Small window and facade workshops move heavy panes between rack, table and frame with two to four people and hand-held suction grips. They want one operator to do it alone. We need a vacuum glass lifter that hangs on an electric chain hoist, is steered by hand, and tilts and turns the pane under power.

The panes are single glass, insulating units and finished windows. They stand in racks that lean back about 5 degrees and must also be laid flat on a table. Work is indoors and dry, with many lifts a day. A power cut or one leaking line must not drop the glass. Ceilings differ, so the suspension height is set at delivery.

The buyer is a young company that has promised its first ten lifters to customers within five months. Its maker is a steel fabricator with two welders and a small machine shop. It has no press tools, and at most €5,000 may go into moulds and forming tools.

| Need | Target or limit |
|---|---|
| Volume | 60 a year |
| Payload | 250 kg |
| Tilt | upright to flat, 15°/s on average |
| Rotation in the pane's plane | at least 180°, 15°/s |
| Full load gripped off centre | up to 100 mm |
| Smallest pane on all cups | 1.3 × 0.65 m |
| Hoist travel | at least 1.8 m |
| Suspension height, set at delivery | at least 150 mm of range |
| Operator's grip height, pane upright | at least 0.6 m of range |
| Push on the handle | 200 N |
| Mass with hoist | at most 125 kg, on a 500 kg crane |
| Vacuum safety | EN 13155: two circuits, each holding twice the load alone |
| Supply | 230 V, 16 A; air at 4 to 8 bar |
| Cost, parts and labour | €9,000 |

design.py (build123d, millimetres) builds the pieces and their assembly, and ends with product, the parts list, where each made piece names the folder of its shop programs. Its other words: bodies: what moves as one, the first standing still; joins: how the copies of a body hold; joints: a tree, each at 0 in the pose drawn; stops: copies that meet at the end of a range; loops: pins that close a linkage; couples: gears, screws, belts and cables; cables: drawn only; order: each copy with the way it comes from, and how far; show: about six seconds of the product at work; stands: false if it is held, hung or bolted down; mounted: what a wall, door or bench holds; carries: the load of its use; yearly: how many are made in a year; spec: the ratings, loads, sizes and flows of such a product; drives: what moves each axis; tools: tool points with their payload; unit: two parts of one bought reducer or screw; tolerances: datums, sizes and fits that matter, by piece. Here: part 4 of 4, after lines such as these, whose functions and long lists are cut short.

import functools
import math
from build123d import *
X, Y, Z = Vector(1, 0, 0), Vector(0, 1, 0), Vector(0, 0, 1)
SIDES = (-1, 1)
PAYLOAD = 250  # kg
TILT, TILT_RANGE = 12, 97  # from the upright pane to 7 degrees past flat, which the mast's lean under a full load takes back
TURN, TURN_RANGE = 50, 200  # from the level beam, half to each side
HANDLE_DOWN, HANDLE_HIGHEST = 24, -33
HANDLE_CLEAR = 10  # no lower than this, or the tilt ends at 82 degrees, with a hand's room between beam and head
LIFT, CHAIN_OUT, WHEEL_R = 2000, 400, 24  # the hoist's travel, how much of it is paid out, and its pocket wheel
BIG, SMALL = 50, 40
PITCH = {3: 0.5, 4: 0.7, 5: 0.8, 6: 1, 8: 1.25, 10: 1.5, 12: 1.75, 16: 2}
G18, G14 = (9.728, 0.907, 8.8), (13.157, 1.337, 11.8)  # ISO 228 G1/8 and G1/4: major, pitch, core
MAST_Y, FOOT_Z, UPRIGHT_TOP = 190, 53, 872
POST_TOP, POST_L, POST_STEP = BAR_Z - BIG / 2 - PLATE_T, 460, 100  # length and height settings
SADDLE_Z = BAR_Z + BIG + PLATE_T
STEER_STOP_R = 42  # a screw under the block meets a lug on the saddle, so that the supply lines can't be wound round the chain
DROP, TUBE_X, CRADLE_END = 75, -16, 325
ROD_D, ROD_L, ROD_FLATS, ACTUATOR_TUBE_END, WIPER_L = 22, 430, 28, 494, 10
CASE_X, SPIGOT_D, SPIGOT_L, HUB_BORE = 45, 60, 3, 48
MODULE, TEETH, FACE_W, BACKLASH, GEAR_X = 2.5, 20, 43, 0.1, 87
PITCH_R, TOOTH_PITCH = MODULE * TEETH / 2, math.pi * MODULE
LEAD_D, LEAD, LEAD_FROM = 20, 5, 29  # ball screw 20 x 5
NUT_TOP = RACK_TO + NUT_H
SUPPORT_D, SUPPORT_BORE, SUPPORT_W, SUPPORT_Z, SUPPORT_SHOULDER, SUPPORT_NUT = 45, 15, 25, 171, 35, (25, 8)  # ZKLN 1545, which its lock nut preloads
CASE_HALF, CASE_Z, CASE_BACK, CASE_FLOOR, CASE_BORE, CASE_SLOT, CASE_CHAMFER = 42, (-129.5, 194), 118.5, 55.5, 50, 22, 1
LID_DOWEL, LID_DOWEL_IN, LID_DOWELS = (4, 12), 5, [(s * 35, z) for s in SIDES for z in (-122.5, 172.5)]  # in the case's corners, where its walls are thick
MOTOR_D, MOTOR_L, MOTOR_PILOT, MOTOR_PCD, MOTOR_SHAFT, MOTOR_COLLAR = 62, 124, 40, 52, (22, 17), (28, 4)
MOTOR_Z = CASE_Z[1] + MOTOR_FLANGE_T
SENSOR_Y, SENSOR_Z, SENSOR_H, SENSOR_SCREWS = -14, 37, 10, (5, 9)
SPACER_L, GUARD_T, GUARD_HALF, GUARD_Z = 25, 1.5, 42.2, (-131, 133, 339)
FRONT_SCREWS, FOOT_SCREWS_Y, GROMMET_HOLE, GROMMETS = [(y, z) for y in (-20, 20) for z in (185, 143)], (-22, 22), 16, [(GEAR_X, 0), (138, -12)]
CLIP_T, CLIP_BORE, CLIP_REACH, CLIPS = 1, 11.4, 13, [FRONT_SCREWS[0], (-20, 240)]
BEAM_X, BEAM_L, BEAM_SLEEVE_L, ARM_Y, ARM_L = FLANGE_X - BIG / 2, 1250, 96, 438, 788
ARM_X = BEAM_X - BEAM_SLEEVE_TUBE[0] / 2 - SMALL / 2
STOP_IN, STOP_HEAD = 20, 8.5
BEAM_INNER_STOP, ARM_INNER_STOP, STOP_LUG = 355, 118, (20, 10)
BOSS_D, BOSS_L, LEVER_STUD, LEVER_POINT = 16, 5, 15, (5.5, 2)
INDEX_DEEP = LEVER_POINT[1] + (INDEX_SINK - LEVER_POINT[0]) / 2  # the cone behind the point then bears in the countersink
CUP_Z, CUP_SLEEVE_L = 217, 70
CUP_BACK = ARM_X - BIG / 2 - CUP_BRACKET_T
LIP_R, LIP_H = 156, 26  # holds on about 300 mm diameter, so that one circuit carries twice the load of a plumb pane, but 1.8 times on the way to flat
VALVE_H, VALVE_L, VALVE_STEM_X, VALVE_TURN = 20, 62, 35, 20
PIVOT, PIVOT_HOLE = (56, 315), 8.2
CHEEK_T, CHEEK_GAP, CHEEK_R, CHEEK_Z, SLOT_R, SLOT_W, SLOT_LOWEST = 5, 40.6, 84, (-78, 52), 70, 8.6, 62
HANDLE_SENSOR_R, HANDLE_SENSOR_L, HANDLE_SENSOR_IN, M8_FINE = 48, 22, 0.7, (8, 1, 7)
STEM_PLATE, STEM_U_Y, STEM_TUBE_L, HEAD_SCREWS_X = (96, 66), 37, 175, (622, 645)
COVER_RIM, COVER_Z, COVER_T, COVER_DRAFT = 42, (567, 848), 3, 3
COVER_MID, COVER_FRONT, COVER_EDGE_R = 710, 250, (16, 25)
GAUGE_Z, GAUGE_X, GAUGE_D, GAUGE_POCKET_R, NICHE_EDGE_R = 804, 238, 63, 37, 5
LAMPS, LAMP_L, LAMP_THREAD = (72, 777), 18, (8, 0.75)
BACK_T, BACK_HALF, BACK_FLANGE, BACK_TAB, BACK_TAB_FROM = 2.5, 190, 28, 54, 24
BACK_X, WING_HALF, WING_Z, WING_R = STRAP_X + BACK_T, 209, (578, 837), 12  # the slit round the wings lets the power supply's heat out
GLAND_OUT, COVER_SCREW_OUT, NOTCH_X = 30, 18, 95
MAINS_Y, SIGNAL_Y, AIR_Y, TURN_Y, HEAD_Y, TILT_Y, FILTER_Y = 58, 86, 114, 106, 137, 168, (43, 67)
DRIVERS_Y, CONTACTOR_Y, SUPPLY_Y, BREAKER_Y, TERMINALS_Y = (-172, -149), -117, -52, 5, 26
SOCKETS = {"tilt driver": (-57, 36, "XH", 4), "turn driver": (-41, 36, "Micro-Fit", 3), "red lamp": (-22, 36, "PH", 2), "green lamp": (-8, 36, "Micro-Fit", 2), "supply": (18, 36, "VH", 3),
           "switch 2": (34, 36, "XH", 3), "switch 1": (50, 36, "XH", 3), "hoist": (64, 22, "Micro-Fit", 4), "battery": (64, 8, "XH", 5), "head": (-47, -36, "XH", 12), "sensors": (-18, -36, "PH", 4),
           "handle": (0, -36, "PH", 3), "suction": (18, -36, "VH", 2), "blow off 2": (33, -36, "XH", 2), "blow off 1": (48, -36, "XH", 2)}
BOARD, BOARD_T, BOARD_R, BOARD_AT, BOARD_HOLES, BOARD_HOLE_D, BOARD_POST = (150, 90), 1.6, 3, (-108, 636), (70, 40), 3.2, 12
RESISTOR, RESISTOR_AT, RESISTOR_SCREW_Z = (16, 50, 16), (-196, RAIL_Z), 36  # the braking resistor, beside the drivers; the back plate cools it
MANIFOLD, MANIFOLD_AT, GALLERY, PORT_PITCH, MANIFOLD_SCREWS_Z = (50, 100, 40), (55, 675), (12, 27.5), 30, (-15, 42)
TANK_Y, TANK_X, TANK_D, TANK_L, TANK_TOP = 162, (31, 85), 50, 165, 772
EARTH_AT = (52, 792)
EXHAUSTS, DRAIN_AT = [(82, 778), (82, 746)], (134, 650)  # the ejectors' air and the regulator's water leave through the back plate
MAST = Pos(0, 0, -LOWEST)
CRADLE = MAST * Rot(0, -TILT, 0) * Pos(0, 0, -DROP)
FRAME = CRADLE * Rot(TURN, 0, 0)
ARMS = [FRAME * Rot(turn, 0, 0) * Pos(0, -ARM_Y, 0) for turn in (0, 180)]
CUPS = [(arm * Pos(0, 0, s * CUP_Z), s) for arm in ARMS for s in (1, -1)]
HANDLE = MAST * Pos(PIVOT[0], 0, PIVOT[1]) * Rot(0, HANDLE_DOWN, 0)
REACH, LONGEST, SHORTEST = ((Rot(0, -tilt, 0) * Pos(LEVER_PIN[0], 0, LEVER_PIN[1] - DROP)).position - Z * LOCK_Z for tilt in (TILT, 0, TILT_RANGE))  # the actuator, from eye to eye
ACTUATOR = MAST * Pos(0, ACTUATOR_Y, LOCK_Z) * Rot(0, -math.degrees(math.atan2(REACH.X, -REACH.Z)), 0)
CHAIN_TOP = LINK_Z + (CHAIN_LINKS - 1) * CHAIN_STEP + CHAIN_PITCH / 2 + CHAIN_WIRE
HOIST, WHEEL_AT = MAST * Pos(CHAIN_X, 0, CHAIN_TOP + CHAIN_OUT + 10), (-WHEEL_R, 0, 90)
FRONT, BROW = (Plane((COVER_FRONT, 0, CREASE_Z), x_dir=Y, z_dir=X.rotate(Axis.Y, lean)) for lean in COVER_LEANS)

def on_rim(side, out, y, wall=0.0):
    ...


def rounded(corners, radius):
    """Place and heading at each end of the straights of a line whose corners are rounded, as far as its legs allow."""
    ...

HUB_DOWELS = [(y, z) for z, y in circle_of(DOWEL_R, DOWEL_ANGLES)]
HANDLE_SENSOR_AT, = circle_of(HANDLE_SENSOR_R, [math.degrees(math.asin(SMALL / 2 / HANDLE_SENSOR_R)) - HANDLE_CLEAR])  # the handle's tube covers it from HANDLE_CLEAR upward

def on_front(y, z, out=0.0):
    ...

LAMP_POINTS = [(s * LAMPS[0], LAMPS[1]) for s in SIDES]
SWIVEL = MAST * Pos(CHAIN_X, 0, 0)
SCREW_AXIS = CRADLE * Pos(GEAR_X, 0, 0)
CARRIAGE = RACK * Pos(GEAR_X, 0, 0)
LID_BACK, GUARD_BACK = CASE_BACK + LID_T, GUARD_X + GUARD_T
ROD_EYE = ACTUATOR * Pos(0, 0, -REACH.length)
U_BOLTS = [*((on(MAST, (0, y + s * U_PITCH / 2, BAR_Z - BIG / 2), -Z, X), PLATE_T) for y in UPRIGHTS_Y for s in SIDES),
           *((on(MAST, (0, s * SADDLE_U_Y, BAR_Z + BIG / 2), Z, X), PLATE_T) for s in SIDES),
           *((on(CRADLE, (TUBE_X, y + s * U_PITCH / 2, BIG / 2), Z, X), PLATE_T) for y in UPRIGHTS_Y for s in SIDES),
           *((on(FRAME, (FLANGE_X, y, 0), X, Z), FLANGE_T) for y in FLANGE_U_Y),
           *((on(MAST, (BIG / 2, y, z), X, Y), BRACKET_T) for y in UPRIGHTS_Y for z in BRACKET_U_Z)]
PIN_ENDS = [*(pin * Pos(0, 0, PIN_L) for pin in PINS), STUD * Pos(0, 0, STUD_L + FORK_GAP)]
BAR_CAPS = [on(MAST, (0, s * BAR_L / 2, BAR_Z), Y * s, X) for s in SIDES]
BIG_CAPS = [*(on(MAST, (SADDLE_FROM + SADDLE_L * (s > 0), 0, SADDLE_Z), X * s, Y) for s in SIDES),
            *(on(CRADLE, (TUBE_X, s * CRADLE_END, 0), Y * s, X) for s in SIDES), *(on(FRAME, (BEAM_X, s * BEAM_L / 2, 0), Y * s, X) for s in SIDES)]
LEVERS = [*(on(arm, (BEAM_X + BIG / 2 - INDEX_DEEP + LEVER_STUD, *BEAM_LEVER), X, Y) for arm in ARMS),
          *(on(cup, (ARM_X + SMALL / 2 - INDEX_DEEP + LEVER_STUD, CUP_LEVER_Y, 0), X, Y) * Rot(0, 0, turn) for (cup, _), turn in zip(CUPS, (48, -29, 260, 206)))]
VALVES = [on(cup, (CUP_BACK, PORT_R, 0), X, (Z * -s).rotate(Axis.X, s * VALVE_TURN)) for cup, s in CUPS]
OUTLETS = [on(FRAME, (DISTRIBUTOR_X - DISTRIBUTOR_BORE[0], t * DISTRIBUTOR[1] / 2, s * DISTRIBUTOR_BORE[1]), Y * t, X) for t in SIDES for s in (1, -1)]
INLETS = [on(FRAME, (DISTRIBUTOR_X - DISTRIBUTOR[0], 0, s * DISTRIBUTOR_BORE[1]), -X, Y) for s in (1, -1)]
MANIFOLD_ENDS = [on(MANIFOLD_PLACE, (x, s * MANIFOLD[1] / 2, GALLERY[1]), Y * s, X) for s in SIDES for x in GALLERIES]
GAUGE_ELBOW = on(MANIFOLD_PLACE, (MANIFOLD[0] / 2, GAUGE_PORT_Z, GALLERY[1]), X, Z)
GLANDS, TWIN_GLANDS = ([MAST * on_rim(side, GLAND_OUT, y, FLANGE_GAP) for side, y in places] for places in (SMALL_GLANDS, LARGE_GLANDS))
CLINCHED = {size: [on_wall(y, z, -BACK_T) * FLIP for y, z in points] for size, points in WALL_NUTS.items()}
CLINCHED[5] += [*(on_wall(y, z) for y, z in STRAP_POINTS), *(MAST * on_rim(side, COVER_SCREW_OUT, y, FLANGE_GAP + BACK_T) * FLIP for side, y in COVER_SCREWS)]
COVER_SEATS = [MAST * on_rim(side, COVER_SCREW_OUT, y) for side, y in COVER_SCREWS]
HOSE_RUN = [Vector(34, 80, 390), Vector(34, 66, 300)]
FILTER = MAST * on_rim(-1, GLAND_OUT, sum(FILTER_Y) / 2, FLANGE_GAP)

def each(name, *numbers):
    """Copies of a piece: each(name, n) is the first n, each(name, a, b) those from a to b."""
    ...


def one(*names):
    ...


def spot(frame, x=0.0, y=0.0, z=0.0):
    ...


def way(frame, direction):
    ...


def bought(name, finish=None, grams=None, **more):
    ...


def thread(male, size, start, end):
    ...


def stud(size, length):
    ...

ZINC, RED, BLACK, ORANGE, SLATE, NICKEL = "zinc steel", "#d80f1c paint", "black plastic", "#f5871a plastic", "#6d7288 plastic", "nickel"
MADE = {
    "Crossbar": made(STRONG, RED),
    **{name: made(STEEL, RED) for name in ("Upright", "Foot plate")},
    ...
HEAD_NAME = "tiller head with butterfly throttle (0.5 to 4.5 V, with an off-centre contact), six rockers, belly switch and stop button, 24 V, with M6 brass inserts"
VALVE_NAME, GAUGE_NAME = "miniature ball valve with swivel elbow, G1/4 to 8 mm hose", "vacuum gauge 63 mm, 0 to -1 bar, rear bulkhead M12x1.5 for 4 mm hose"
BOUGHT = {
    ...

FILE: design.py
    "Large spacer": bought("hexagon spacer M6x25, male and female", NICKEL, 19, threads=[*stud(6, 6), thread(False, 6, (0, 0, SPACER_L), (0, 0, SPACER_L - 14))]),
    "Guard plug": bought("domed blanking plug for a 50 mm hole", BLACK, 8, material="LDPE"),
    "Grommet": bought("cable grommet for a 16 mm hole", "black rubber", 2, material="rubber EPDM"),
    "Hose fitting": bought("push-in fitting G1/8 to 8 mm hose", NICKEL, 12, threads=stud(G18, 6)),
    "Hose elbow": bought("push-in swivel elbow G1/8 to 8 mm hose", NICKEL, 20, threads=stud(G18, 6)),
    "Gauge elbow": bought("push-in swivel elbow G1/8 to 4 mm hose", NICKEL, 16, threads=stud(G18, 6)),
    "Silencer": bought("exhaust silencer with bulkhead M12x1.5 for 8 mm hose", BLACK, 14, threads=stud((12, 1.5), 10)),
    "Drain union": bought("push-in bulkhead union M12x1.5 for 4 mm hose", NICKEL, 13, threads=stud((12, 1.5), 10)),
    "Cup valve": bought(VALVE_NAME, NICKEL, 85, threads=stud(G14, 9)), "Valve handle": bought(VALVE_NAME, "#d8202a plastic", 4),
    "Port plug": bought("screw plug G1/4 with sealing ring", NICKEL, 16, threads=stud(G14, 9)),
    "Head top": bought(HEAD_NAME, SLATE, 700, threads=[thread(False, 6, (x, 0, SMALL / 2), (x, 0, SMALL / 2 + 7.5)) for x in HEAD_SCREWS_X]),
    "Head base": bought(HEAD_NAME, BLACK, 750), "Head nose": bought(HEAD_NAME, "#7b8098 plastic", 90),
    "Left hand loop": bought(HEAD_NAME, "#1e1e24 plastic", 130), "Right hand loop": bought(HEAD_NAME, "#1e1e24 plastic", 130),
    "Left butterfly": bought(HEAD_NAME, ORANGE, 35), "Right butterfly": bought(HEAD_NAME, ORANGE, 35), "Rocker": bought(HEAD_NAME, ORANGE, 6),
    "Stop collar": bought(HEAD_NAME, "#f0e060 plastic", 12), "Stop button": bought(HEAD_NAME, "#e02838 plastic", 8),
    "Rail": bought("top-hat rail 35x7.5, EN 60715", ZINC, 75),
    "Earth lug": bought("ring terminal M5 for the earth wire", "tin", 1.2),
    "Motor driver": bought("reversing driver for a brushed or brushless motor, on top-hat rail, 24 V 25 A, with ramp, current limit, brake output and 5 A braking chopper", "#3a8a55 plastic", 130),
    "Braking resistor": bought("braking resistor in an aluminium case, 6.8 ohm 40 W, with thermal fuse and leads", "aluminium", 40),
    "Contactor": bought("safety contactor for top-hat rail, 24 V coil, 32 A DC, with auxiliary contact", "light grey plastic", 280),
    "Power supply": bought("power supply for top-hat rail, 230 V to 24 V 480 W, 720 W for 3 s, with overload cut-out", "aluminium", 1500),
    "Breaker": bought("circuit breaker 230 V 6 A", "white plastic", 115),
    "Terminals": bought("terminal blocks for top-hat rail, N, PE and hoist signals", "#3565b0 plastic", 45),
    "Battery": bought("back-up battery module, NiMH 12 V 0.8 Ah, with charger and fuse", "dark grey plastic", 190),
    "Regulator": bought("filter regulator, 4 to 8 bar, with automatic drain; push-in: inlet 8 mm, outlets 6, 4 and 4 mm, drain 4 mm", "light grey plastic", 150),
    "Suction valve": bought("solenoid valve 2/2, open without power, 24 V 2 W, for 6 mm hose", "aluminium", 110),
    "Blow off valve": bought("screw-in solenoid valve 2/2, shut without power, with throttle, G1/8 and 4 mm hose, 24 V 2 W", BLACK, 70, threads=stud(G18, 6)),
    "Vacuum switch": bought("vacuum switch G1/8, set to -70 kPa, 10 to 30 V PNP", "#3565b0 plastic", 35, threads=stud(G18, 6)),
    "Ejector": bought("in-line vacuum ejector with check valve, G1/8, 1.5 mm nozzle; push-in: air 6 mm, swivelling exhaust 8 mm", "aluminium", 75, threads=stud(G18, 6)),
    "Tank": bought("vacuum reservoir 0.25 l with bulkhead neck M16x1.5 for 8 mm hose", "stainless steel", 300, threads=[thread(True, (16, 1.5), (0, 0, 0), (0, 0, 10))]),
    "Gland nut": bought("lock nut M16x1.5 for glands", NICKEL, 6, threads=[thread(False, (16, 1.5), (0, 0, 0), (0, 0, 5))]),
    "Bulkhead nut": bought("lock nut M12x1.5 for bulkheads", NICKEL, 3, threads=[thread(False, (12, 1.5), (0, 0, 0), (0, 0, 5))]),
    "Filter": bought("two-circuit vacuum filter with bulkhead inlets M12x1.5, for 8 mm hose", BLACK, 210, threads=[thread(True, (12, 1.5), (0, y - sum(FILTER_Y) / 2, 0), (0, y - sum(FILTER_Y) / 2, -10)) for y in FILTER_Y]),
    "Gauge": bought(GAUGE_NAME, "chrome", 130, threads=stud((12, 1.5), 18)), "Gauge dial": bought(GAUGE_NAME, "white plastic", 5), "Gauge hand": bought(GAUGE_NAME, BLACK, 1),
    "Red lamp": bought("LED indicator M8x0.75, red, 12 to 24 V 20 mA", "#f08070 plastic", 5, threads=stud(LAMP_THREAD, 12)),
    "Green lamp": bought("LED indicator M8x0.75, green, 12 to 24 V 20 mA", "#d0e080 plastic", 5, threads=stud(LAMP_THREAD, 12)),
    "Lamp nut": bought("panel nut M8x0.75", NICKEL, 1, threads=[thread(False, LAMP_THREAD, (0, 0, 0), (0, 0, 2.5))]),
}
HEAD = [*one("Head top", "Head base", "Head nose", "Left hand loop", "Right hand loop", "Left butterfly", "Right butterfly", "Stop collar", "Stop button"), *each("Rocker", 6)]
RAIL_DEVICES = [*each("Motor driver", 2), *one("Contactor", "Power supply", "Breaker", "Terminals")]


def u_set(first, last):
    return [*each("U bolt", first, last), *each("U bolt nut", 2 * first - 1, 2 * last)]


BODIES = {
    "crane": one("Hoist"),
    "hoist wheel": one("Hoist wheel"),
    "chain": one("Chain", "Swivel block", "Chain pin", "Chain screw", "Swivel race", "Swivel washer", "Swivel nut", "Spring pin", "Steer screw"),
    "mast": [*one("Swivel bush", "Swivel bearing", "Saddle", "Saddle plate", "Crossbar", "Post nut", "Actuator stud", "Stud plate", "Back plate", "Earth lug", "Rail", "Control board", "Battery", "Regulator", "Suction valve",
                  "Manifold", "Tank bracket", "Filter", "Cover", "Panel", "Gauge", "Gauge dial", "Gauge hand", "Red lamp", "Green lamp", "Gauge elbow", "Drain union", "Sensor cheek", "Handle sensor", "Sensor nut", "Braking resistor"),
             *RAIL_DEVICES, *u_set(1, 6), *u_set(15, 18),
             *(copy for name, count in {"Post": 2, "Upright": 2, "Foot plate": 2, "Clamp base": 4, "Crossbar cap": 2, "Large cap": 2, "Clamp plate": 7, "Unit strap": 2, "Clamp bolt": 16, "Clamp nut": 16, "Post bolt": 2, "Tilt lug": 2,
                                        "Tilt bearing": 2, "Foot screw": 8, "Bracket base": 2, "Bracket cheek": 3, "Handle stop": 2, "Handle pivot": 2, "Handle nut": 2, "Plate screw": 9, "Rail screw": 2, "Board post": 4, "Board screw": 4,
                                        "Lug screw": 8, "Blow off valve": 2, "Vacuum switch": 2, "Ejector": 2, "Tank": 2, "Silencer": 2, "Gland": 3, "Gland nut": 5, "Bulkhead nut": 6, "Cover screw": 4, "Panel screw": 4,
                                        "Panel nut": 4, "Lamp nut": 2, "Twin gland": 3, "Twin gland nut": 3, "Large clinch nut": 17, "Small clinch nut": 8, "Hose tie": 2,
                                        "Cover sleeve": 4, "Large lock washer": 7}.items() for copy in each(name, count)),
             "Pin washer-4", "Pin nut-4", *each("Manifold screw", 2), *each("Hose fitting", 5, 8), "Stop lug-7"],
    "handle": [*each("Handle tube", 2), *one("Yoke tube", "Stem plate", "Stem"), *each("Stem U bolt", 2), *each("Stem nut", 4), *each("Handle cap", 2), *each("Handle lever", 2),
               *each("Handle bolt", 2), *each("Handle tie", 3), *HEAD, *each("Head screw", 2)],
    "actuator": one("Actuator housing", "Actuator tube", "Actuator wiper"),
    "rod": one("Actuator rod"),
    "cradle": [*one("Hub", "Lip seal", "Drive case", "Thrust bearing", "Motor flange", "Gearmotor", "Case lid", "Tail bush", "Grease nipple", "Lower guard", "Upper guard", "Guard front", "Guard foot", "Guard plug", "Clip nut"),
               *each("Clamp base", 5, 6), *u_set(7, 10), *each("Large cap", 3, 4), *each("Stop screw", 7, 8), *each("Stop nut", 7, 8),
               *(copy for name, count in {"Cradle tube": 2, "Fork cheek": 4, "Tilt ball": 2, "Tilt lever": 2, "Pivot pin": 3, "Pin washer": 3, "Pin nut": 3, "Bearing cup": 2, "Hub screw": 6, "Hub dowel": 4, "Liner": 2,
                                          "Motor flange screw": 4, "Gearmotor screw": 4, "Lid screw": 8, "Lid dowel": 4, "Limit sensor": 2, "Sensor screw": 4, "Small spacer": 4, "Large spacer": 3,
                                          "Guard screw": 11, "Small lock washer": 3, "Guard bolt": 3, "Guard washer": 3, "Grommet": 2, "Cable clip": 2}.items() for copy in each(name, count))],
    "rack": [*one("Rack", "Nut block", "Ball nut"), *each("Carriage plate", 2), *each("Rack pin", 7), *each("Ball nut screw", 4)],
    "ball screw": one("Ball screw", "Thrust race", "Thrust nut", "Gearmotor shaft"),
    "beam": [*one("Spindle", "Lock washer", "Lock ring", "Pinion", "Limit vane", "Beam flange", "Beam", "Distributor", "Distributor pad"), *each("Vane screw", 2), *each("Bearing cone", 2), *each("Spindle screw", 6), *u_set(11, 14),
             *each("Large cap", 5, 6), *each("Block screw", 2), *each("Hose fitting", 4), *each("Hose elbow", 2), *each("Stop screw", 2), *each("Stop nut", 2), *each("Stop lug", 2)],
    **{f"arm {k}": [f"Arm-{k}", f"Beam sleeve-{k}", f"Lever boss-{k}", *each("Gusset", 2 * k - 1, 2 * k), *each("Small cap", 2 * k - 1, 2 * k),
                    *(copy for name in ("Stop screw", "Stop nut", "Stop lug") for copy in each(name, 2 * k + 1, 2 * k + 2))] for k in (1, 2)},
    **{f"arm lever {k}": [f"Slider lever-{k}"] for k in (1, 2)},
    **{f"cup lever {k}": [f"Slider lever-{k + 2}"] for k in range(1, 5)},
    **{f"cup {k}": [*(f"{name}-{k}" for name in ("Cup sleeve", "Cup bracket", "Cup plate", "Cup seal", "Cup valve", "Valve handle", "Port plug")), f"Lever boss-{k + 2}", *each("Cup screw", 4 * k - 3, 4 * k)]
       for k in range(1, 5)},
}

BRACKETS = [[*each("Bracket cheek", 2), "Handle stop-1"], ["Bracket cheek-3", "Sensor cheek-1", "Handle stop-2"]]
# MAG fillet welds, which at the posts go through the wall; each set is coated after welding
WELDS = [("Saddle-1", "Saddle plate-1"), ("Stem-1", "Stem plate-1"), ("Actuator stud-1", "Stud plate-1"), ("Distributor pad-1", "Beam-1"), *((f"Tilt lever-{k}", "Cradle tube-2") for k in (1, 2)),
         *zip(each("Stop lug", 7), ["Beam-1"] * 2 + ["Arm-1"] * 2 + ["Arm-2"] * 2 + ["Saddle-1"]), *zip(each("Lever boss", 6), each("Beam sleeve", 2) + each("Cup sleeve", 4)),
         *(pair for k in (1, 2) for pair in ((f"Post-{k}", f"Clamp base-{k}"), (f"Upright-{k}", f"Foot plate-{k}"), (f"Tilt lug-{k}", f"Clamp base-{k + 2}"), (f"Cradle tube-{k}", "Hub-1"),
                                             (f"Arm-{k}", f"Beam sleeve-{k}"), (f"Handle tube-{k}", "Yoke tube-1"))),
         *(pair for k in range(1, 5) for pair in ((f"Fork cheek-{k}", f"Clamp base-{(k + 1) // 2 + 4}"), (f"Gusset-{k}", f"Arm-{(k + 1) // 2}"), (f"Gusset-{k}", f"Beam sleeve-{(k + 1) // 2}"),
                                                  (f"Cup sleeve-{k}", f"Cup bracket-{k}"))),
         *((copy, f"Bracket base-{k}") for k, copies in enumerate(BRACKETS, 1) for copy in copies)]
# The caps' ribs are drawn smooth, and the back plate's nuts and posts are clinched into it
PRESSED = [("Swivel bush-1", "Saddle-1"), ("Lip seal-1", "Hub-1"), ("Gauge hand-1", "Gauge-1"), ("Bearing cone-1", "Spindle-1"), ("Tail bush-1", "Case lid-1"), ("Spring pin-1", "Swivel block-1"),
           *((cap, "Crossbar-1") for cap in each("Crossbar cap", 2)), *zip(each("Large cap", 6), ["Saddle-1"] * 2 + each("Cradle tube", 2) + ["Beam-1"] * 2), *zip(each("Small cap", 4), ["Arm-1"] * 2 + ["Arm-2"] * 2),
           *zip(each("Handle cap", 2), each("Handle tube", 2)), *((pin, "Hub-1") for pin in each("Hub dowel", 4)),
           *((pin, part) for pin, middle in zip(each("Rack pin", 7), ["Rack-1"] * 3 + ["Nut block-1"] * 4) for part in (middle, *each("Carriage plate", 2))),
           *zip(each("Tilt bearing", 2), each("Tilt lug", 2)), *zip(each("Valve handle", 4), each("Cup valve", 4)),
           *((cup, "Hub-1") for cup in each("Bearing cup", 2)), *((copy, "Back plate-1") for copy in (*each("Board post", 4), *each("Large clinch nut", 17), *each("Small clinch nut", 8)))]
JOINS = [*([a, b, "weld"] for a, b in WELDS), *([a, b, "press"] for a, b in PRESSED), *([f"Cup seal-{k}", f"Cup plate-{k}", "glue"] for k in range(1, 5)),
         *([copy, "Drive case-1", "glue"] for copy in each("Liner", 2)), ["Pinion-1", "Spindle-1", "glue"],  # epoxy; retaining compound takes up the hexagon's play
         *([device, "Rail-1", "snap"] for device in RAIL_DEVICES), ["Guard plug-1", "Lower guard-1", "snap"], *([tie, part, "tie"] for tie, part in zip(each("Handle tie", 3), ("Handle tube-2", "Handle tube-2", "Yoke tube-1")))]
# Thread locker goes only where metal is screwed to metal: in the swivel block, foot plates, unit straps, spindle, hub, drive case, nut block, gearmotor, distributor pad and cup plates.
# The other screws go in dry; those of the cover, the rail, the earth lug and the guard's front have lock washers.
# The U-bolts hold their tubes by friction, at 5 kN a leg.

ARM_RANGE = [BEAM_INNER_STOP + (STOP_LUG[1] + BEAM_SLEEVE_L) / 2 - ARM_Y, BEAM_L / 2 - STOP_IN - (STOP_HEAD + BEAM_SLEEVE_L) / 2 - ARM_Y]
CUP_RANGE = [ARM_INNER_STOP + (STOP_LUG[1] + CUP_SLEEVE_L) / 2 - CUP_Z, ARM_L / 2 - STOP_IN - (STOP_HEAD + CUP_SLEEVE_L) / 2 - CUP_Z]
HOIST_RANGE = [-CHAIN_OUT, LIFT - CHAIN_OUT]
HANDLE_RANGE = [HANDLE_HIGHEST - HANDLE_DOWN, 0]
STEER_RANGE = [s * (180 - math.degrees(math.asin((STOP_LUG[1] + STOP_HEAD) / 2 / STEER_STOP_R))) for s in SIDES]
LEVER_LOOSE, LEVER_OUT = (360 * mm / PITCH[8] for mm in (INDEX_DEEP, LEVER_STUD))  # a slider lever's point is out of its hole, and can clamp on the tube's plain face; the lever is off its thread


def joint(name, kind, parent, child, frame, axis, span=None, **more):
    return {"name": name, "type": kind, "on": parent, "moves": child, "at": spot(frame), "axis": way(frame, axis), **({"range": span} if span else {}), **more}


def wound(mm):
    """How far the pocket wheel turns to pay that much chain out."""
    return int(math.degrees(mm / WHEEL_R))


JOINTS = [
    joint("hoist", "cord", "crane", "chain", HOIST, -Z, HOIST_RANGE),
    joint("hoist wheel", "hinge", "crane", "hoist wheel", HOIST * Pos(WHEEL_AT), Y, [wound(mm) for mm in HOIST_RANGE]),
    joint("steer", "hinge", "chain", "mast", SWIVEL * Pos(0, 0, SADDLE_Z), Z, STEER_RANGE),
    joint("tilt", "hinge", "mast", "cradle", MAST, -Y, [-TILT, TILT_RANGE - TILT], after={"handle": HANDLE_CLEAR - HANDLE_DOWN}),
    joint("actuator swing", "hinge", "mast", "actuator", ACTUATOR, Y),
    joint("actuator stroke", "slide", "actuator", "rod", ACTUATOR * Pos(0, 0, -ACTUATOR_TUBE_END + 50), Z, [math.floor(REACH.length - LONGEST.length), math.ceil(REACH.length - SHORTEST.length)]),  # between its limit switches
    joint("rotate", "hinge", "cradle", "beam", CRADLE, X, [-TURN_RANGE / 2 - TURN, TURN_RANGE / 2 - TURN]),
    joint("rack", "slide", "cradle", "rack", CARRIAGE * Pos(0, 0, NUT_TOP), Z, [round(PITCH_R * math.radians(s * TURN_RANGE / 2 - TURN), 1) + 0.1 * s for s in SIDES]),
    joint("ball screw", "hinge", "cradle", "ball screw", SCREW_AXIS * Pos(0, 0, SUPPORT_Z + SUPPORT_W / 2), Z),
    joint("handle", "hinge", "mast", "handle", HANDLE, Y, HANDLE_RANGE, holds_by=["Handle lever-1", "Bracket cheek-2"]),
    *(joint(f"arm {k}", "slide", "beam", f"arm {k}", arm * Pos(BEAM_X, 0, 0), -Y, ARM_RANGE, holds_by=[f"Slider lever-{k}", "Beam-1"], after={f"arm lever {k}": LEVER_LOOSE}) for k, arm in enumerate(ARMS, 1)),
    *(joint(f"arm lever {k}", "screw", f"arm {k}", f"arm lever {k}", place, Z, [0, LEVER_OUT], pitch=PITCH[8], comes_out=True, holds_by=[f"Slider lever-{k}", "Beam-1"]) for k, place in enumerate(LEVERS[:2], 1)),
    *(joint(f"cup {k}", "slide", f"arm {(k + 1) // 2}", f"cup {k}", cup * Pos(ARM_X, 0, 0), Z * s, CUP_RANGE, holds_by=[f"Slider lever-{k + 2}", f"Arm-{(k + 1) // 2}"], after={f"cup lever {k}": LEVER_LOOSE}) for k, (cup, s) in enumerate(CUPS, 1)),
    *(joint(f"cup lever {k}", "screw", f"cup {k}", f"cup lever {k}", place, Z, [0, LEVER_OUT], pitch=PITCH[8], comes_out=True, holds_by=[f"Slider lever-{k + 2}", f"Arm-{(k + 1) // 2}"]) for k, place in enumerate(LEVERS[2:], 1)),
]
END_STOPS = [*({"joint": "handle", "at": at, "between": pair} for at, pair in zip(HANDLE_RANGE, (one("Handle bolt", "Bracket cheek"), one("Handle tube", "Handle stop")))),
             *({"joint": "steer", "at": at, "between": ["Steer screw-1", "Stop lug-7"]} for at in STEER_RANGE),
             *({"joint": f"arm {k}", "at": at, "between": [f"Beam sleeve-{k}", f"{stop}-{k}"]} for k in (1, 2) for stop, at in zip(("Stop lug", "Stop screw"), ARM_RANGE)),
             *({"joint": f"cup {k}", "at": at, "between": [f"Cup sleeve-{k}", f"{stop}-{k + 2}"]} for k in range(1, 5) for stop, at in zip(("Stop lug", "Stop screw"), CUP_RANGE))]

# The spindle's three bearings lie in line: the case's seat and dowel holes for the hub are held to its dowel holes for the lid.
IN_LINE = 0.04
TOLERANCES = {"Drive case": {"general": "ISO 2768-mK", "datums": [[CASE_BACK, -CASE_HALF + 2, 0], *([CASE_BACK - LID_DOWEL_IN, *LID_DOWELS[k]] for k in (0, -1))],
                             "features": [{"at": [CASE_X + SPIGOT_L / 2, y, z], "position": IN_LINE} for y, z in ((0, SPIGOT_D / 2), *HUB_DOWELS)]}}


def put(copies, direction=None, travel=40, frame=MAST):
    step = {"put": [copies] if isinstance(copies, str) else list(copies)}
    return {**step, "from": way(frame, direction), "travel": travel} if direction else step


def group(name, steps, direction=None, travel=40, frame=MAST):
    return [{"group": name, "steps": steps}, put(f"@{name}", direction, travel, frame)]


def along(name, places, travel, first=1):
    """Each copy comes down its own z."""
    return [put(f"{name}-{k}", Z, travel, place) for k, place in enumerate(places, first)]


def strapped(first, last):
    """U-bolts from behind the tube, then their nuts."""
    place = U_BOLTS[first - 1][0]
    return [put(each("U bolt", first, last), -Z, 80, place), put(each("U bolt nut", 2 * first - 1, 2 * last), Z, 18, place)]


def pinned(k):
    place = PIN_ENDS[k - 1]
    return [*([put(f"Pivot pin-{k}", -Z, 62, place)] if k < 4 else []), put(f"Pin washer-{k}", Z, 24, place), put(f"Pin nut-{k}", Z, 22, place)]


def forked(name, base, cheeks, frame, direction):
    return group(name, [put(base), *(put(cheek, direction, 20, frame) for cheek in cheeks)], direction, 40, frame)


def stopped(k, cap, frame, end):
    """Behind a slider: its lever, the end stop and the tube's cap."""
    return [put(f"Slider lever-{k}", X, 18, frame), put(f"Stop nut-{k}", end, 30, frame), put(f"Stop screw-{k}", X, 14, frame), put(cap, end, 15, frame)]


def cup_steps(k):
    cup, s = CUPS[k - 1]
    holder = [put(f"Cup plate-{k}"), put([f"Cup valve-{k}", f"Valve handle-{k}"], X, 15, cup), put(f"Port plug-{k}", X, 15, cup), put(f"Cup seal-{k}", -X, 30, cup),
              *group(f"holder {k}", [put(f"Cup bracket-{k}"), put(f"Cup sleeve-{k}", X, 20, cup), put(f"Lever boss-{k + 2}", X, 20, cup)], X, 40, cup), put(each("Cup screw", 4 * k - 3, 4 * k), X, 20, cup)]
    return [*group(f"cup {k}", holder, Z * s, 320, cup), *stopped(k + 2, f"Small cap-{k}", cup, Z * s)]


def arm_steps(k):
    arm = ARMS[k - 1]
    steps = [put(f"Arm-{k}"), put(f"Beam sleeve-{k}", X, 20, arm), put(f"Gusset-{2 * k - 1}", -Z + X, 20, arm), put(f"Gusset-{2 * k}", Z + X, 20, arm), put(f"Lever boss-{k}", X, 20, arm),
             put(each("Stop lug", 2 * k + 1, 2 * k + 2), -X, 10, arm), *cup_steps(2 * k - 1), *cup_steps(2 * k)]
    return [*group(f"arm {k}", steps, -Y, 330, arm), *stopped(k, f"Large cap-{k + 4}", arm, -Y)]


ORDER = [
    put("Crossbar-1"),
    *(step for k in (1, 2) for step in group(f"post {k}", [put(f"Clamp base-{k}"), put(f"Post-{k}", -Z, 20)], -Z, 20)), *strapped(1, 4),
    *group("saddle", [put("Saddle plate-1"), put("Saddle-1", Z, 20), put("Stop lug-7", Z, 10), put("Swivel bush-1", -Z, 60)], Z, 20), *strapped(5, 6), *along("Crossbar cap", BAR_CAPS, 15), *along("Large cap", BIG_CAPS[:2], 15),
    *group("swivel", [put("Swivel block-1"), put("Steer screw-1", -Z, 14)], Z, 105), put(one("Swivel bearing", "Swivel race"), -Z, 45), put("Swivel washer-1", -Z, 35), put("Swivel nut-1", -Z, 30), put("Spring pin-1", -Y, 30),
    *(step for k in (1, 2) for step in group(f"upright {k}", [put(f"Foot plate-{k}"), put(f"Upright-{k}", Z, 20)], -Z, POST_L)),
    put(each("Unit strap", 2), X, 90), *(put([f"Clamp plate-{k}", f"Clamp plate-{k + 2}"], -Y * s, 20) for k, s in enumerate(SIDES, 1)), put(each("Clamp plate", 5, 6), -Y, 20), put("Clamp plate-7", Y, 20),
    *group("stud", [put("Stud plate-1"), put("Actuator stud-1", Y, 20)], Y, 20),
    *(step for k, s in enumerate(SIDES * 2) for step in (put(each("Clamp bolt", 4 * k + 1, 4 * k + 4), -Y * s, 85), put(each("Clamp nut", 4 * k + 1, 4 * k + 4), Y * s, 25))),
    put(each("Post bolt", 2), -Y, 85), put("Post nut-1", Y, 20),
    *(step for k, s in enumerate(SIDES, 1) for step in group(f"lug {k}", [put(f"Clamp base-{k + 2}"), put(f"Tilt lug-{k}", -Z, 20), put([f"Tilt bearing-{k}", f"Tilt ball-{k}"], Y * s, 22)], -Z, 20)),
    put(each("Foot screw", 8), -Z, 20),
    *group("cradle", [
        put("Hub-1"), *(put(f"Cradle tube-{k}", Y * s, 20) for k, s in enumerate(SIDES, 1)), put("Tilt lever-1", Y, 80), put("Tilt lever-2", Y, 50),
        *(put(f"Stop nut-{k}", Y * s, 30) for k, s in enumerate(SIDES, 7)), put(each("Stop screw", 7, 8), X, 14, CRADLE), *along("Large cap", BIG_CAPS[2:4], 15, 3),
        *(step for k in (1, 2) for step in forked(f"fork {k}", f"Clamp base-{k + 4}", each("Fork cheek", 2 * k - 1, 2 * k), CRADLE, Z)), *strapped(7, 10),
        put("Bearing cup-1", -X, 30, CRADLE), put("Bearing cup-2", X, 30, CRADLE), put("Lip seal-1", -X, 15, CRADLE),
        *group("spindle", [put("Spindle-1"), put("Bearing cone-1", X, 190, FRAME), put("Beam flange-1", -X, 20, FRAME), put(each("Spindle screw", 6), -X, 25, FRAME),
                           *group("beam", [put("Beam-1"), put(["Distributor pad-1", *each("Stop lug", 2)], -X, 10, FRAME)], -X, 20, FRAME), *strapped(11, 14)], -X, 200, FRAME),
        put("Bearing cone-2", X, 120, CRADLE), put("Lock washer-1", X, 100, CRADLE), put("Lock ring-1", X, 100, CRADLE), put(each("Hub dowel", 4), X, 15, CRADLE),
        *group("case", [put("Drive case-1"), put(each("Liner", 2), X, 65, CRADLE)], X, 100, CRADLE), put(each("Hub screw", 6), X, 75, CRADLE),
        *group("carriage", [put("Carriage plate-1"), put(each("Rack pin", 7), X, 15, CRADLE), put("Rack-1", X, 60, CRADLE),
                            *group("nut", [put("Nut block-1"), put(one("Ball nut", "Ball screw"), Z, 85, CRADLE), put(each("Ball nut screw", 4), Z, 30, CRADLE)], X, 60, CRADLE),
                            put("Pinion-1", X, 55, CRADLE), put("Carriage plate-2", X, 15, CRADLE)], X, 85, CRADLE),
        put(one("Thrust bearing", "Thrust race"), Z, 55, CRADLE), put("Thrust nut-1", Z, 30, CRADLE),
        *group("gearmotor", [put(one("Gearmotor", "Gearmotor shaft")), put("Motor flange-1", -Z, 20, CRADLE), put(each("Gearmotor screw", 4), -Z, 25, CRADLE)], Z, 30, CRADLE),
        put(each("Motor flange screw", 4), Z, 30, CRADLE), put(each("Lid dowel", 4), X, 12, CRADLE),
        *group("lid", [put("Case lid-1"), put("Tail bush-1", -X, 12, CRADLE), put("Grease nipple-1", X, 10, CRADLE)], X, 25, CRADLE), put(each("Lid screw", 8), X, 20, CRADLE),
        put(each("Limit sensor", 2), X, 15, CRADLE), put(each("Sensor screw", 4), X, 20, CRADLE), put("Limit vane-1", X, 15, CRADLE), put(each("Vane screw", 2), X, 12, CRADLE),
        put([*each("Small spacer", 4), *each("Large spacer", 3)], X, 12, CRADLE),
        *group("guard front", [put("Guard front-1"), put("Cable clip-2", -X, 12, CRADLE), put("Guard screw-9", -X, 12, CRADLE), put("Clip nut-1", X, 10, CRADLE)], -X, 102, CRADLE),
        put(["Cable clip-1", *each("Small lock washer", 3)], -X, 12, CRADLE), put(each("Guard screw", 5, 8), -X, 12, CRADLE),
        put("Guard foot-1", -Z, 15, CRADLE), put(each("Guard screw", 10, 11), -Z, 12, CRADLE), put("Lower guard-1", X, 110, CRADLE), put("Upper guard-1", X, 110, CRADLE), put(each("Grommet", 2), Z, 12, CRADLE),

        put(each("Guard washer", 3), X, 10, CRADLE), put([*each("Guard screw", 4), *each("Guard bolt", 3)], X, 15, CRADLE), put("Guard plug-1", X, 12, CRADLE),
    ], -Z, 60), *pinned(1), *pinned(2),
    *(step for k, copies in enumerate(BRACKETS, 1) for step in forked(f"bracket {k}", f"Bracket base-{k}", copies[::-1], MAST, X)), *strapped(15, 18), put("Handle sensor-1", Y, 10), put("Sensor nut-1", Y, 22),
    *group("yoke", [put("Yoke tube-1"), *(put(f"Handle tube-{k}", Y * s, 20) for k, s in enumerate(SIDES, 1)), put(each("Handle cap", 2), X, 15, HANDLE)], X, 110, HANDLE),
    *(step for k, s in enumerate(SIDES, 1) for step in (put(f"Handle pivot-{k}", Y * s, 68), put(f"Handle nut-{k}", -Y * s, 18), put(f"Handle bolt-{k}", Y * s, 68), put(f"Handle lever-{k}", -Y * s, 18))),
    {**put(one("Actuator housing", "Actuator tube", "Actuator wiper", "Actuator rod"), Y, 60), "turn": {"at": spot(ACTUATOR), "axis": [0, 1, 0], "angle": -5}}, *pinned(4), *pinned(3),
    put("Distributor-1", -X, 20, FRAME), put(each("Block screw", 2), -X, 40, FRAME), *along("Hose fitting", OUTLETS, 10), put(each("Hose elbow", 2), -X, 10, FRAME),
    *arm_steps(1), *arm_steps(2),
    *group("control unit", [
        put("Back plate-1"), *along("Large clinch nut", CLINCHED[5], 6), put(each("Small clinch nut", 8), -X, 6), put(each("Board post", 4), -X, 15),
        put("Rail-1", X, 15), put(each("Large lock washer", 2, 3), X, 10), put(each("Rail screw", 2), X, 12), *(put(device, X, 20) for device in RAIL_DEVICES),
        put("Control board-1", X, 15), put(each("Board screw", 4), X, 10), put("Earth lug-1", X, 10), put("Large lock washer-1", X, 10), put("Plate screw-9", X, 12),
        *along("Gland", GLANDS, 12), *(put(f"Gland nut-{k}", -Z, 10, place) for k, place in enumerate(GLANDS, 1)),
        put(each("Twin gland", 3), Z, 12, FILTER), put(each("Twin gland nut", 3), -Z, 10, FILTER), put("Filter-1", Z, 14, FILTER), put(each("Bulkhead nut", 2), -Z, 12, FILTER),
        put([*each("Silencer", 2), "Drain union-1"], -X, 18), put(each("Bulkhead nut", 4, 6), X, 16),
        *group("tanks", [put("Tank bracket-1"), put(each("Tank", 2), -Z, 25), put(each("Gland nut", 4, 5), Z, 22)], X, 60), put(each("Plate screw", 7, 8), X, 12),
        *group("manifold", [put("Manifold-1"), *along("Hose fitting", MANIFOLD_ENDS, 10, 5), *along("Gauge elbow", [GAUGE_ELBOW], 10)], X, 20), put(each("Manifold screw", 2), X, 50),
        put([*each("Blow off valve", 2), *each("Vacuum switch", 2), *each("Ejector", 2)], X, 10), put(one("Battery", "Regulator", "Suction valve", "Braking resistor"), X, 20), put(each("Lug screw", 8), X, 12),
    ], X, 40), put(each("Plate screw", 6), -X, 12),
    *group("cover", [put("Cover-1"), put("Panel-1", Z, 15, FRONT.location), put(each("Panel screw", 4), Z, 15, FRONT.location), put(each("Panel nut", 4), -Z, 10, FRONT.location),
                     put(one("Gauge", "Gauge dial", "Gauge hand"), X, 45), put("Bulkhead nut-3", -X, 20), put(one("Red lamp", "Green lamp"), Z, 22, BROW.location),
                     put(each("Lamp nut", 2), -Z, 20, BROW.location)], X, 160),
    *along("Cover sleeve", COVER_SEATS, 8), *along("Large lock washer", COVER_SEATS, 5, 4), *along("Cover screw", COVER_SEATS, 14),
    *group("stem", [put("Stem plate-1"), put("Stem-1", X, 20, HANDLE)], X, 20, HANDLE), put(each("Stem U bolt", 2), -X, 70, HANDLE), put(each("Stem nut", 4), X, 20, HANDLE),
    put(HEAD, X, 70, HANDLE), put(each("Head screw", 2), -Z, 70, HANDLE),
    put("Chain-1", Z, 30), put("Chain pin-1", -Y, 66), put("Chain screw-1", -Y, 36), put(one("Hoist", "Hoist wheel"), Z, 30),
    {**put([*each("Handle tie", 3), *each("Hose tie", 2)]), "in_place": "tied"},
]


FRAMES = {"crane": HOIST, "chain": SWIVEL, "mast": MAST, "handle": HANDLE, "actuator": ACTUATOR, "cradle": CRADLE, "beam": FRAME, **{f"cup {k}": FRAME for k in range(1, 5)}}


def run(body, *points):
    return [(body, (FRAMES[body] * Pos(p)).position) for p in points]


def cable(d, finish, corners, radius=0):
    """Straight runs between corners that are rounded to three diameters or more."""
    through = []
    for k, (at, heading) in enumerate(rounded([p for _, p in corners], radius or 3.2 * d)):
        if not through or (at - Vector(through[-1][1])).length > 1:
            through.append([corners[(k + 1) // 2][0], [round(v, 2) for v in at], [round(v, 3) for v in heading]])
    return {"d": d, "finish": finish, "through": through}


def lead(d, finish, *points):
    return cable(d, finish, run("mast", *points))


def coil(line, radius, pitch, phase=0, sides=6):
    """Corners that, rounded, wind about a line of points; the first and the last leg run on as leads."""
    axis = Wire.make_polygon(line, close=False)
    count = round(axis.length / pitch * sides)
    spots = [axis @ (k / count) for k in range(count + 1)]
    out = []
    for k, at in enumerate(spots):
        heading = (spots[min(k + sides, count)] - spots[max(k - sides, 0)]).normalized()
        out.append(at + heading.cross(X).normalized().rotate(Axis((0, 0, 0), heading), phase + 360 * k / sides) * radius / math.cos(math.pi / sides))
    return [out[0] * 2 - out[1], *out[1:-1], out[-1] * 2 - out[-2]]


def socket(name, out, pin=0.0):
    """From a plug on the board, straight out to x = out."""
    y, z = (a + b for a, b in zip(BOARD_AT, SOCKETS[name]))
    return [(BACK_X + BOARD_POST - BACK_T + BOARD_T + 7, y + pin, z), (out, y + pin, z)]


def glanded(y, *heights):
    """Points on the line through a gland."""
    side = SIDES[heights[0] > COVER_MID]
    at = on_rim(side, GLAND_OUT, y).position
    return [(at.X + side * (z - at.Z) * math.tan(math.radians(COVER_DRAFT)), y, z) for z in heights]


def cup_hose(k):
    """Each circuit holds two cups that lie across from each other, so the far side's hoses cross."""
    y, z = ((-1, 1), (-1, -1), (1, -1), (1, 1))[k - 1]
    start = [(-149, 48, 14), (-149, 72, 14)] if y < 0 else [(-149, 48, -14), (-149, 80, -14), (-144, 104, 34)] if z > 0 else [(-149, 48, -14), (-149, 72, -14), (-162, 100, -6)]
    first = 122 if y < 0 else 160
    line = [(first, 50), (296, 112)] if z > 0 else [(first, 12), (190, 40), (236, 92), (296, 122)]  # the lower one hangs plumb
    turns = coil([(-168, *p) for p in line], 24, 42, 245)
    tail = VALVES[k - 1] * Pos(VALVE_L, 0, VALVE_H)
    points = [(p[0], y * p[1], z * p[2]) for p in map(tuple, [*start, *turns])]
    return cable(8, BLUE_HOSE, run("beam", *points) + [(f"cup {k}", (tail * Pos(out, 0, 0)).position) for out in (34, 0)], 30)


def main_hose(k):
    """From the filter down beside the guard, along the tilt axis, and by a loop behind the beam to the distributor."""
    s, gap = SIDES[k], 9 * k
    outlet = [("mast", (FILTER * Pos(9 * s, -42, down)).position) for down in (86, 120)]
    return cable(8, CLEAR_HOSE, outlet + run("mast", *(p + X * gap for p in HOSE_RUN), (-19 + gap, 100, 120), (-19 + gap, 100, -10))
                 + run("cradle", (-21 + gap, -10, 66), (-22 + gap, -70, 44 + gap), (-64, -130, 32 + 1.4 * gap), (-66, -235 + gap, 32 + gap), (-66, -235 + gap, 135 - gap))
                 + run("beam", (-66, -10, 200 - 2 * gap), (-70, 60 + gap, 130), (-174, 60 + 2 * gap, 110), (-174, 58 + 2 * gap, -14 * s), (-174, 20, -14 * s)), 60)


def supply_line(d, start, below, end):
    """Beside the chain; under the hoist the three lines form one spiral, 2.9 m of each, which the lowest hook stretches to 1.9 m"""
    turns = coil(SPIRAL, SPIRAL_R, SPIRAL_PITCH, 120 * (start + 1), 4)
    return cable(d, BLACK_CABLE, run("mast", *below, *turns[1:-1]) + run("crane", (*end, -36), (*end, 0)), SPIRAL_R + 1)


def head_cable(s, inside, last):
    """Down to the far bracket, by a loop to the handle, and under its tubes to the head."""
    y, under = HEAD_Y + 2.6 * s, MAST_Y + 2.6 * s
    return cable(5, GREY_CABLE, run("mast", *inside, *glanded(y, 599, 480), (62, y + 5, 380), (62, y + 9, 230), (110, y + 43, 140))
                 + run("handle", (190, under, -110), (250, under, -23), (459 + 2.6 * s, under, -23), (459 + 2.6 * s, 60, -23), *last), 16)


BLACK_CABLE, GREY_CABLE, BLUE_HOSE, CLEAR_HOSE = "black rubber", "#c9cad6 plastic", "#1688ee plastic", "#cfd6ea plastic"
BROWN, BLUE, EARTH, PLUS = "#6b4226 plastic", "#2050c0 plastic", "#9cc020 plastic", "#c02020 plastic"
DROP_LINE = [(78, 92, 915), (75, 60, 967), (48, 44, 1035), (-32, 30, 1198), (-45, 34, 1260)]
beside = lambda dy: [(x, y + dy, z) for x, y, z in DROP_LINE]
SPIRAL, SPIRAL_R, SPIRAL_PITCH = [(-50, 58, 1296), (-62, 64, 1588.5)], 36, 22.5
CLIP_X, CLIP_Y = CASE_X - GUARD_T - CLIP_T - CLIP_BORE / 2, CLIPS[0][0] - CLIP_REACH
SENSOR_TAIL = Vector(PIVOT[0] + HANDLE_SENSOR_AT[0], MAST_Y + CHEEK_GAP / 2 + HANDLE_SENSOR_IN + HANDLE_SENSOR_L, PIVOT[1] + HANDLE_SENSOR_AT[1])

# Supply: 230 V from the crane's isolator, which is the mains switch, through the 6 A breaker; 24 V, 20 A from the power supply; 5 V, 0.5 A on the board, behind a 1 A fuse; air at 4 to 8 bar. The hoist has its own feed on the crane.
# The board charges the 12 V battery, which keeps the controller, both vacuum switches, the buzzer and the red lamp going in a power cut. The back plate, and through it the mast, is earthed by a screw of its own.
# The stop button opens the contactor. That feeds both motor drivers and the board's SAFE rail (24 V, 1 A fuse), on which the three valves hang, and enables the hoist by its auxiliary contact.
# So a stop ends a release: without power the suction valve is open and the blow-off valves are shut. These get their supply only through the second release rocker, and the hoist's commands through the butterfly's off-centre contact.
# Past 82 degrees the actuator's third switch opens; then only the handle sensor, with the handle up, feeds the inputs for rotation and for further tilt.
# Tilt actuator, 20 A: driver 1, black 2 x 2.5 mm2 with a pair for that switch. Rotation motor, 11 A, with its Hall sensors and brake: driver 2, black hybrid cable. The board runs one of them at a time.
# A pane that is gripped off centre, or is slowed, drives the rotation motor. From 27 V, driver 2's chopper leads that power into the braking resistor, 4 A, by a black pair.
# Board inputs: throttle, rockers and belly switch (grey cable), two limit sensors, the handle sensor, two vacuum switches, SAFE. Board outputs: both drivers, hoist (coiled lead), suction valve, two blow-off valves, two lamps, buzzer.
# Vacuum: four cups at -70 kPa hold 19.8 kN flat and 9.9 kN upright; one circuit alone holds twice the upright load, gripped on its centre, and 1.8 times on the way to flat, while the buzzer sounds. Cables and hoses are each drawn as one line, without their cores
CABLES = [
    cable(11, ZINC, run("crane", (0, 0, 0)) + run("chain", (0, 0, CHAIN_TOP))),  # the load chain above its last 14 links
    # mains, hoist signals and air come down beside the chain
    supply_line(6.5, 0, [(78, 24, 790), (78, 24, 812), *glanded(MAINS_Y, 818, 886), *beside(-3.5)], (-20, 76)),
    supply_line(8, 1, [(108.5, 102, 762), (160, 102, 762), (160, 114, 812), *glanded(AIR_Y, 812, 837, 884), *beside(4)], (12, 76)),
    supply_line(4, 2, [(88, 20, 790), (88, 20, 804), (84, SIGNAL_Y, 806), *glanded(SIGNAL_Y, 826, 878), *coil(DROP_LINE, 12.2, 15, 0, 4)], (-4, 50)),
    lead(2.5, BROWN, (85, 28, 730), (85, 28, 705), (85, 5, 705), (85, 5, 717.5)),
    lead(2.5, BROWN, (92, 5, 802.5), (92, 5, 832), (92, -20, 832), (92, -20, 822.5)),
    lead(2.5, BLUE, (68, 20, 790), (68, 20, 832), (68, -20, 832), (68, -20, 822.5)),
    lead(2.5, EARTH, (62, 24, 790), (62, 24, 832), (62, -20, 832), (62, -20, 822.5)),
    lead(2.5, EARTH, (64, 32, 790), (64, 32, 825), (BACK_X + 2.6, EARTH_AT[0], 825), (BACK_X + 2.6, EARTH_AT[0], EARTH_AT[1] + 18)),
    # 24 V through the contactor to the drivers and the board's SAFE rail, and straight to the board
    lead(3.2, PLUS, (90, -85, 822.5), (90, -85, 833), (90, -117, 833), (90, -117, 800)),
    *(lead(3.2, PLUS, (x, -117, 720), (x, -117, 699), (x, y, 699), (x, y, 710.5)) for x, y in zip((98, 88), DRIVERS_Y)),
    *(lead(3.2, BLACK_CABLE, (x, -85, 822.5), (x, -85, 833), (x, y, 833), (x, y, 809.5)) for x, y in zip((126, 114), DRIVERS_Y)),
    lead(4, BLACK_CABLE, (84, DRIVERS_Y[1], 809.5), (84, DRIVERS_Y[1], 826), (84, RESISTOR_AT[0], 826), (84, RESISTOR_AT[0], 776), (BACK_X + RESISTOR[2], RESISTOR_AT[0], 776)),  # the chopper's pair
    lead(2, BLACK_CABLE, (102, -85, 822.5), (102, -85, 833), (102, -106, 833), (102, -106, 800)),  # the coil's return
    lead(3, GREY_CABLE, (63, -108, 720), (63, -108, 690), (61, 20, 690), (61, 20, 730)),  # the hoist's enable
    lead(4, BLACK_CABLE, *socket("supply", 90), (90, -90, 697.5)),
    lead(2, PLUS, *socket("supply", 78, -3.2), (78, -117, 690), (78, -117, 720)),
    lead(4, GREY_CABLE, *socket("tilt driver", 125), (125, -166, 710.5)),
    lead(4, GREY_CABLE, *socket("turn driver", 125), (125, -149, 710.5)),
    lead(4, GREY_CABLE, *socket("hoist", 90), (90, -30, 686), (70, 22, 690), (70, 22, 730)),
    lead(4, BLACK_CABLE, *socket("battery", 130), (130, -6, 644), (112.5, -6, 644)),
    # the lamps' leads and the gauge's hose hang in loops, so that the cover comes clear and their plugs can be reached
    *(lead(1.6, finish, *socket(name, out, 1.25 * s), (230, y / 2 + 2 * s, 606), *(on_front(y + 2 * s, z, -LAMP_L - back).position for back in (14, 0)))
      for name, out, (y, z) in zip(("red lamp", "green lamp"), (196, 204), LAMP_POINTS) for s, finish in zip(SIDES, (PLUS, BLACK_CABLE))),
    *(lead(3, GREY_CABLE, *socket(f"switch {k}", x), (x, y, MANIFOLD_AT[1]), (146.5, y, MANIFOLD_AT[1])) for k, x, y in zip((1, 2), (158, 166), FILTER_Y)),
    *(lead(3, BLACK_CABLE, *socket(f"blow off {k}", x), (x, y, 600), (x, y, 634.5)) for k, x, y in zip((1, 2), (122, 130), FILTER_Y)),
    lead(3, BLACK_CABLE, *socket("suction", 138), (138, 104, 605), (138, 104, 630), (116.5, 104, 625)),
    # drives and limit sensors
    cable(7, BLACK_CABLE, run("mast", (138, -172, 719), (166, -172, 719), (166, -172, 600), (166, 110, 600), *glanded(TILT_Y - 1.6, 600, 490), (62, 166, 415), (116, 227, 400), (132, 227, 350)) + run("actuator", (48, 0, -368), (48, 0, -302)), 22),
    lead(3, BLACK_CABLE, *socket("handle", 140), (146, -96, 608), (146, 112, 608), (140, 128, 593), *glanded(TILT_Y + 3.6, 593, 490), (62, 173, 408), (98, 232, 392), SENSOR_TAIL + (0, 11, 30), SENSOR_TAIL + Y * 11, SENSOR_TAIL),
    cable(7, BLACK_CABLE, run("mast", (138, -149, 719), (162, -149, 719), (156, -149, 598), (156, 70, 598), *glanded(TURN_Y - 2.1, 598, 528), (74, 124, 490), (48, 96, 385), (40, 84, 300), (0, 130, 110), (0, 130, 0))
          + run("cradle", (0, 10, DROP), (CLIP_X, CLIP_Y + 2, 140), (CLIP_X, CLIP_Y + 2, 262), (38, 0, 380), (GEAR_X, 0, 380), (GEAR_X, 0, MOTOR_Z + MOTOR_L)), 23),
    cable(4, BLACK_CABLE, run("mast", *socket("sensors", 146), (146, 78, 590), *glanded(TURN_Y + 3.6, 592, 528), (74, 130, 490), (48, 102, 385), (40, 90, 300), (6, 130, 110), (6, 130, 0))
          + run("cradle", (6, 4, DROP - 6), (CLIP_X, CLIP_Y - 3.6, 140), (CLIP_X, CLIP_Y - 3.6, 262), (39, -12, 362), (*GROMMETS[1], 362), (*GROMMETS[1], 300), (LID_BACK + 5, -12, 150), (LID_BACK + 5, -12, SENSOR_Z + 15))),
    cable(3, BLACK_CABLE, run("cradle", *((LID_BACK + 6, y, z) for y, z in ((-23, 40), (-33, 40), (-33, -40), (-23, -40))))),
    # the head's signals, and the stop button's own pair
    head_cable(-1, [*socket("head", 112), (130, -140, 587), (130, 100, 587)], [(482, 0, -44), (504, 0, -78), (536, 0, -108), (574, 0, -128), (616, 0, -134), (656, 0, -126), (688, 0, -102), (700, 0, -62)]),
    head_cable(1, [(106, -126, 729), (176, -126, 729), (176, -126, 590), (176, 70, 590)], [(478, 6, -44), (540, 0, -33), (604, 0, -27)]),
    # compressed air: regulator to suction valve and ejectors, and to the blow-off valves
    lead(6, BLUE_HOSE, (108.5, 118, 744), (130, 118, 744), (130, 116, 647), (98.5, 116, 647)),
    *(lead(6, BLUE_HOSE, (98.5, start, 647), (x, start, 647), (x, y, 705), (166.5, y, 705)) for start, x, y in zip((104, 92), (200, 188), FILTER_Y)),
    *(lead(4, BLUE_HOSE, (108.5, *start), (x, *start), (x, y, 645), (158.5, y, 645)) for start, x, y in zip(((118, 762), (102, 744)), (212, 176), FILTER_Y)),
    # the ejectors' exhaust and the regulator's drain, to the outside
    *(lead(8, BLACK_CABLE, (135.5, port, 717), (135.5, port, z), (95, y, z), (62, y, z)) for port, (y, z) in zip(FILTER_Y, EXHAUSTS)),
    lead(4, BLUE_HOSE, (74.5, 110, 714), (74.5, 110, 694), (76, DRAIN_AT[0], 678), (76, *DRAIN_AT), (60, *DRAIN_AT)),
    # vacuum: manifold to tanks, gauge and filter, then to the distributor and the cups
    *(lead(8, CLEAR_HOSE, (78, y, 743), (78, y, 768), (x, y + 7, 822), (BACK_X + tank, TANK_Y, 822), (BACK_X + tank, TANK_Y, TANK_TOP + 22)) for y, x, tank in zip(FILTER_Y, (135, 116), TANK_X[::-1])),
    lead(4, CLEAR_HOSE, (98, 93, 705), (120, 93, 705), (120, 90, 790), (220, 84, 790), (220, 84, 664), (220, 10, 664), (200, 0, 710), (200, 0, GAUGE_Z), (GAUGE_X - 18, 0, GAUGE_Z)),
    *(lead(8, CLEAR_HOSE, (78, y, 607), *glanded(y, 581)) for y in FILTER_Y),
    *(main_hose(k) for k in (0, 1)),
    *(cup_hose(k) for k in range(1, 5)),
]

product = {
    "name": "Vacuum glass lifter with electric tilt and rotation, 250 kg",
    "yearly": 60,
    "pieces": {**{name: {"folder": name.lower().replace(" ", "_"), **piece} for name, piece in MADE.items()}, **BOUGHT},
    "bodies": BODIES,
    "joins": JOINS,
    "joints": JOINTS,
    "stops": END_STOPS,
    "loops": [{"between": ["rod", "cradle"], "at": spot(ROD_EYE), "axis": [0, 1, 0]}],
    "tolerances": TOLERANCES,
    "couples": [{"follows": "hoist", "drive": "hoist wheel", "ratio": math.radians(WHEEL_R), "drum": "Hoist wheel-1"},
                {"follows": "rack", "drive": "rotate", "ratio": PITCH_R * math.pi / 180, "between": ["Rack-1", "Pinion-1"]},
                {"follows": "ball screw", "drive": "rack", "ratio": -360 / LEAD, "between": one("Ball screw", "Ball nut"), "unit": True}],
    "drives": [{"joint": "hoist wheel", "by": one("Hoist", "Hoist wheel"), "rated": 94, "peak": 118, "speed": 398, "brake": True},
               {"joint": "tilt", "by": one("Actuator tube", "Actuator rod"), "rated": 810, "peak": 945, "speed": 15, "brake": True},
               {"joint": "rotate", "by": one("Gearmotor", "Gearmotor shaft"), "rated": 270, "peak": 340, "speed": 15, "brake": True}],
    "tools": [{"on": "Beam-1", "at": spot(FRAME, CUP_BACK - LIP_H), "payload_kg": PAYLOAD}],
    "cables": CABLES,
    "order": ORDER,
    "show": [{"move": {"hoist wheel": wound(-300), "rotate": -TURN, "tilt": -TILT, "handle": HANDLE_CLEAR - HANDLE_DOWN}, "seconds": 1.5}, {"move": {"rotate": -TURN - 90, "steer": 40}, "seconds": 1.5}, {"move": {"tilt": TILT_RANGE - TILT}, "seconds": 1.5},
             {"move": {"hoist wheel": wound(200), "steer": 0}, "seconds": 1.5}],
    "stands": False,
    "mounted": one("Hoist"),
    "carries": [{"on": each("Cup plate", 4), "newtons": round(PAYLOAD * 9.81)}],
    "spec": {"grams": 117000,  # by the pieces' volumes: 102 kg for the lifter and 15 kg for its hoist, without cables and hoses
             "volts": 230, "watts": 1250, "ip": 20,
             "flows": [{"of": "air", "bar": -0.8, "bore": 5, "in": spot(VALVES[0], 0, 0, -4), "out": spot(VALVES[0], VALVE_L - 6, 0, VALVE_H)},
                       {"of": "air", "bar": -0.8, "bore": 5, "in": spot(OUTLETS[0], 0, 0, 12), "out": spot(INLETS[0], 0, 0, 3)},
                       {"of": "air", "bar": -0.8, "bore": 5, "in": spot(MANIFOLD_ENDS[0], 0, 0, 12), "out": spot(MANIFOLD_ENDS[2], 0, 0, 12)}],
             "loads": [{"on": "Head top-1", "newtons": 200, "way": [0, 1, 0]}]},
}
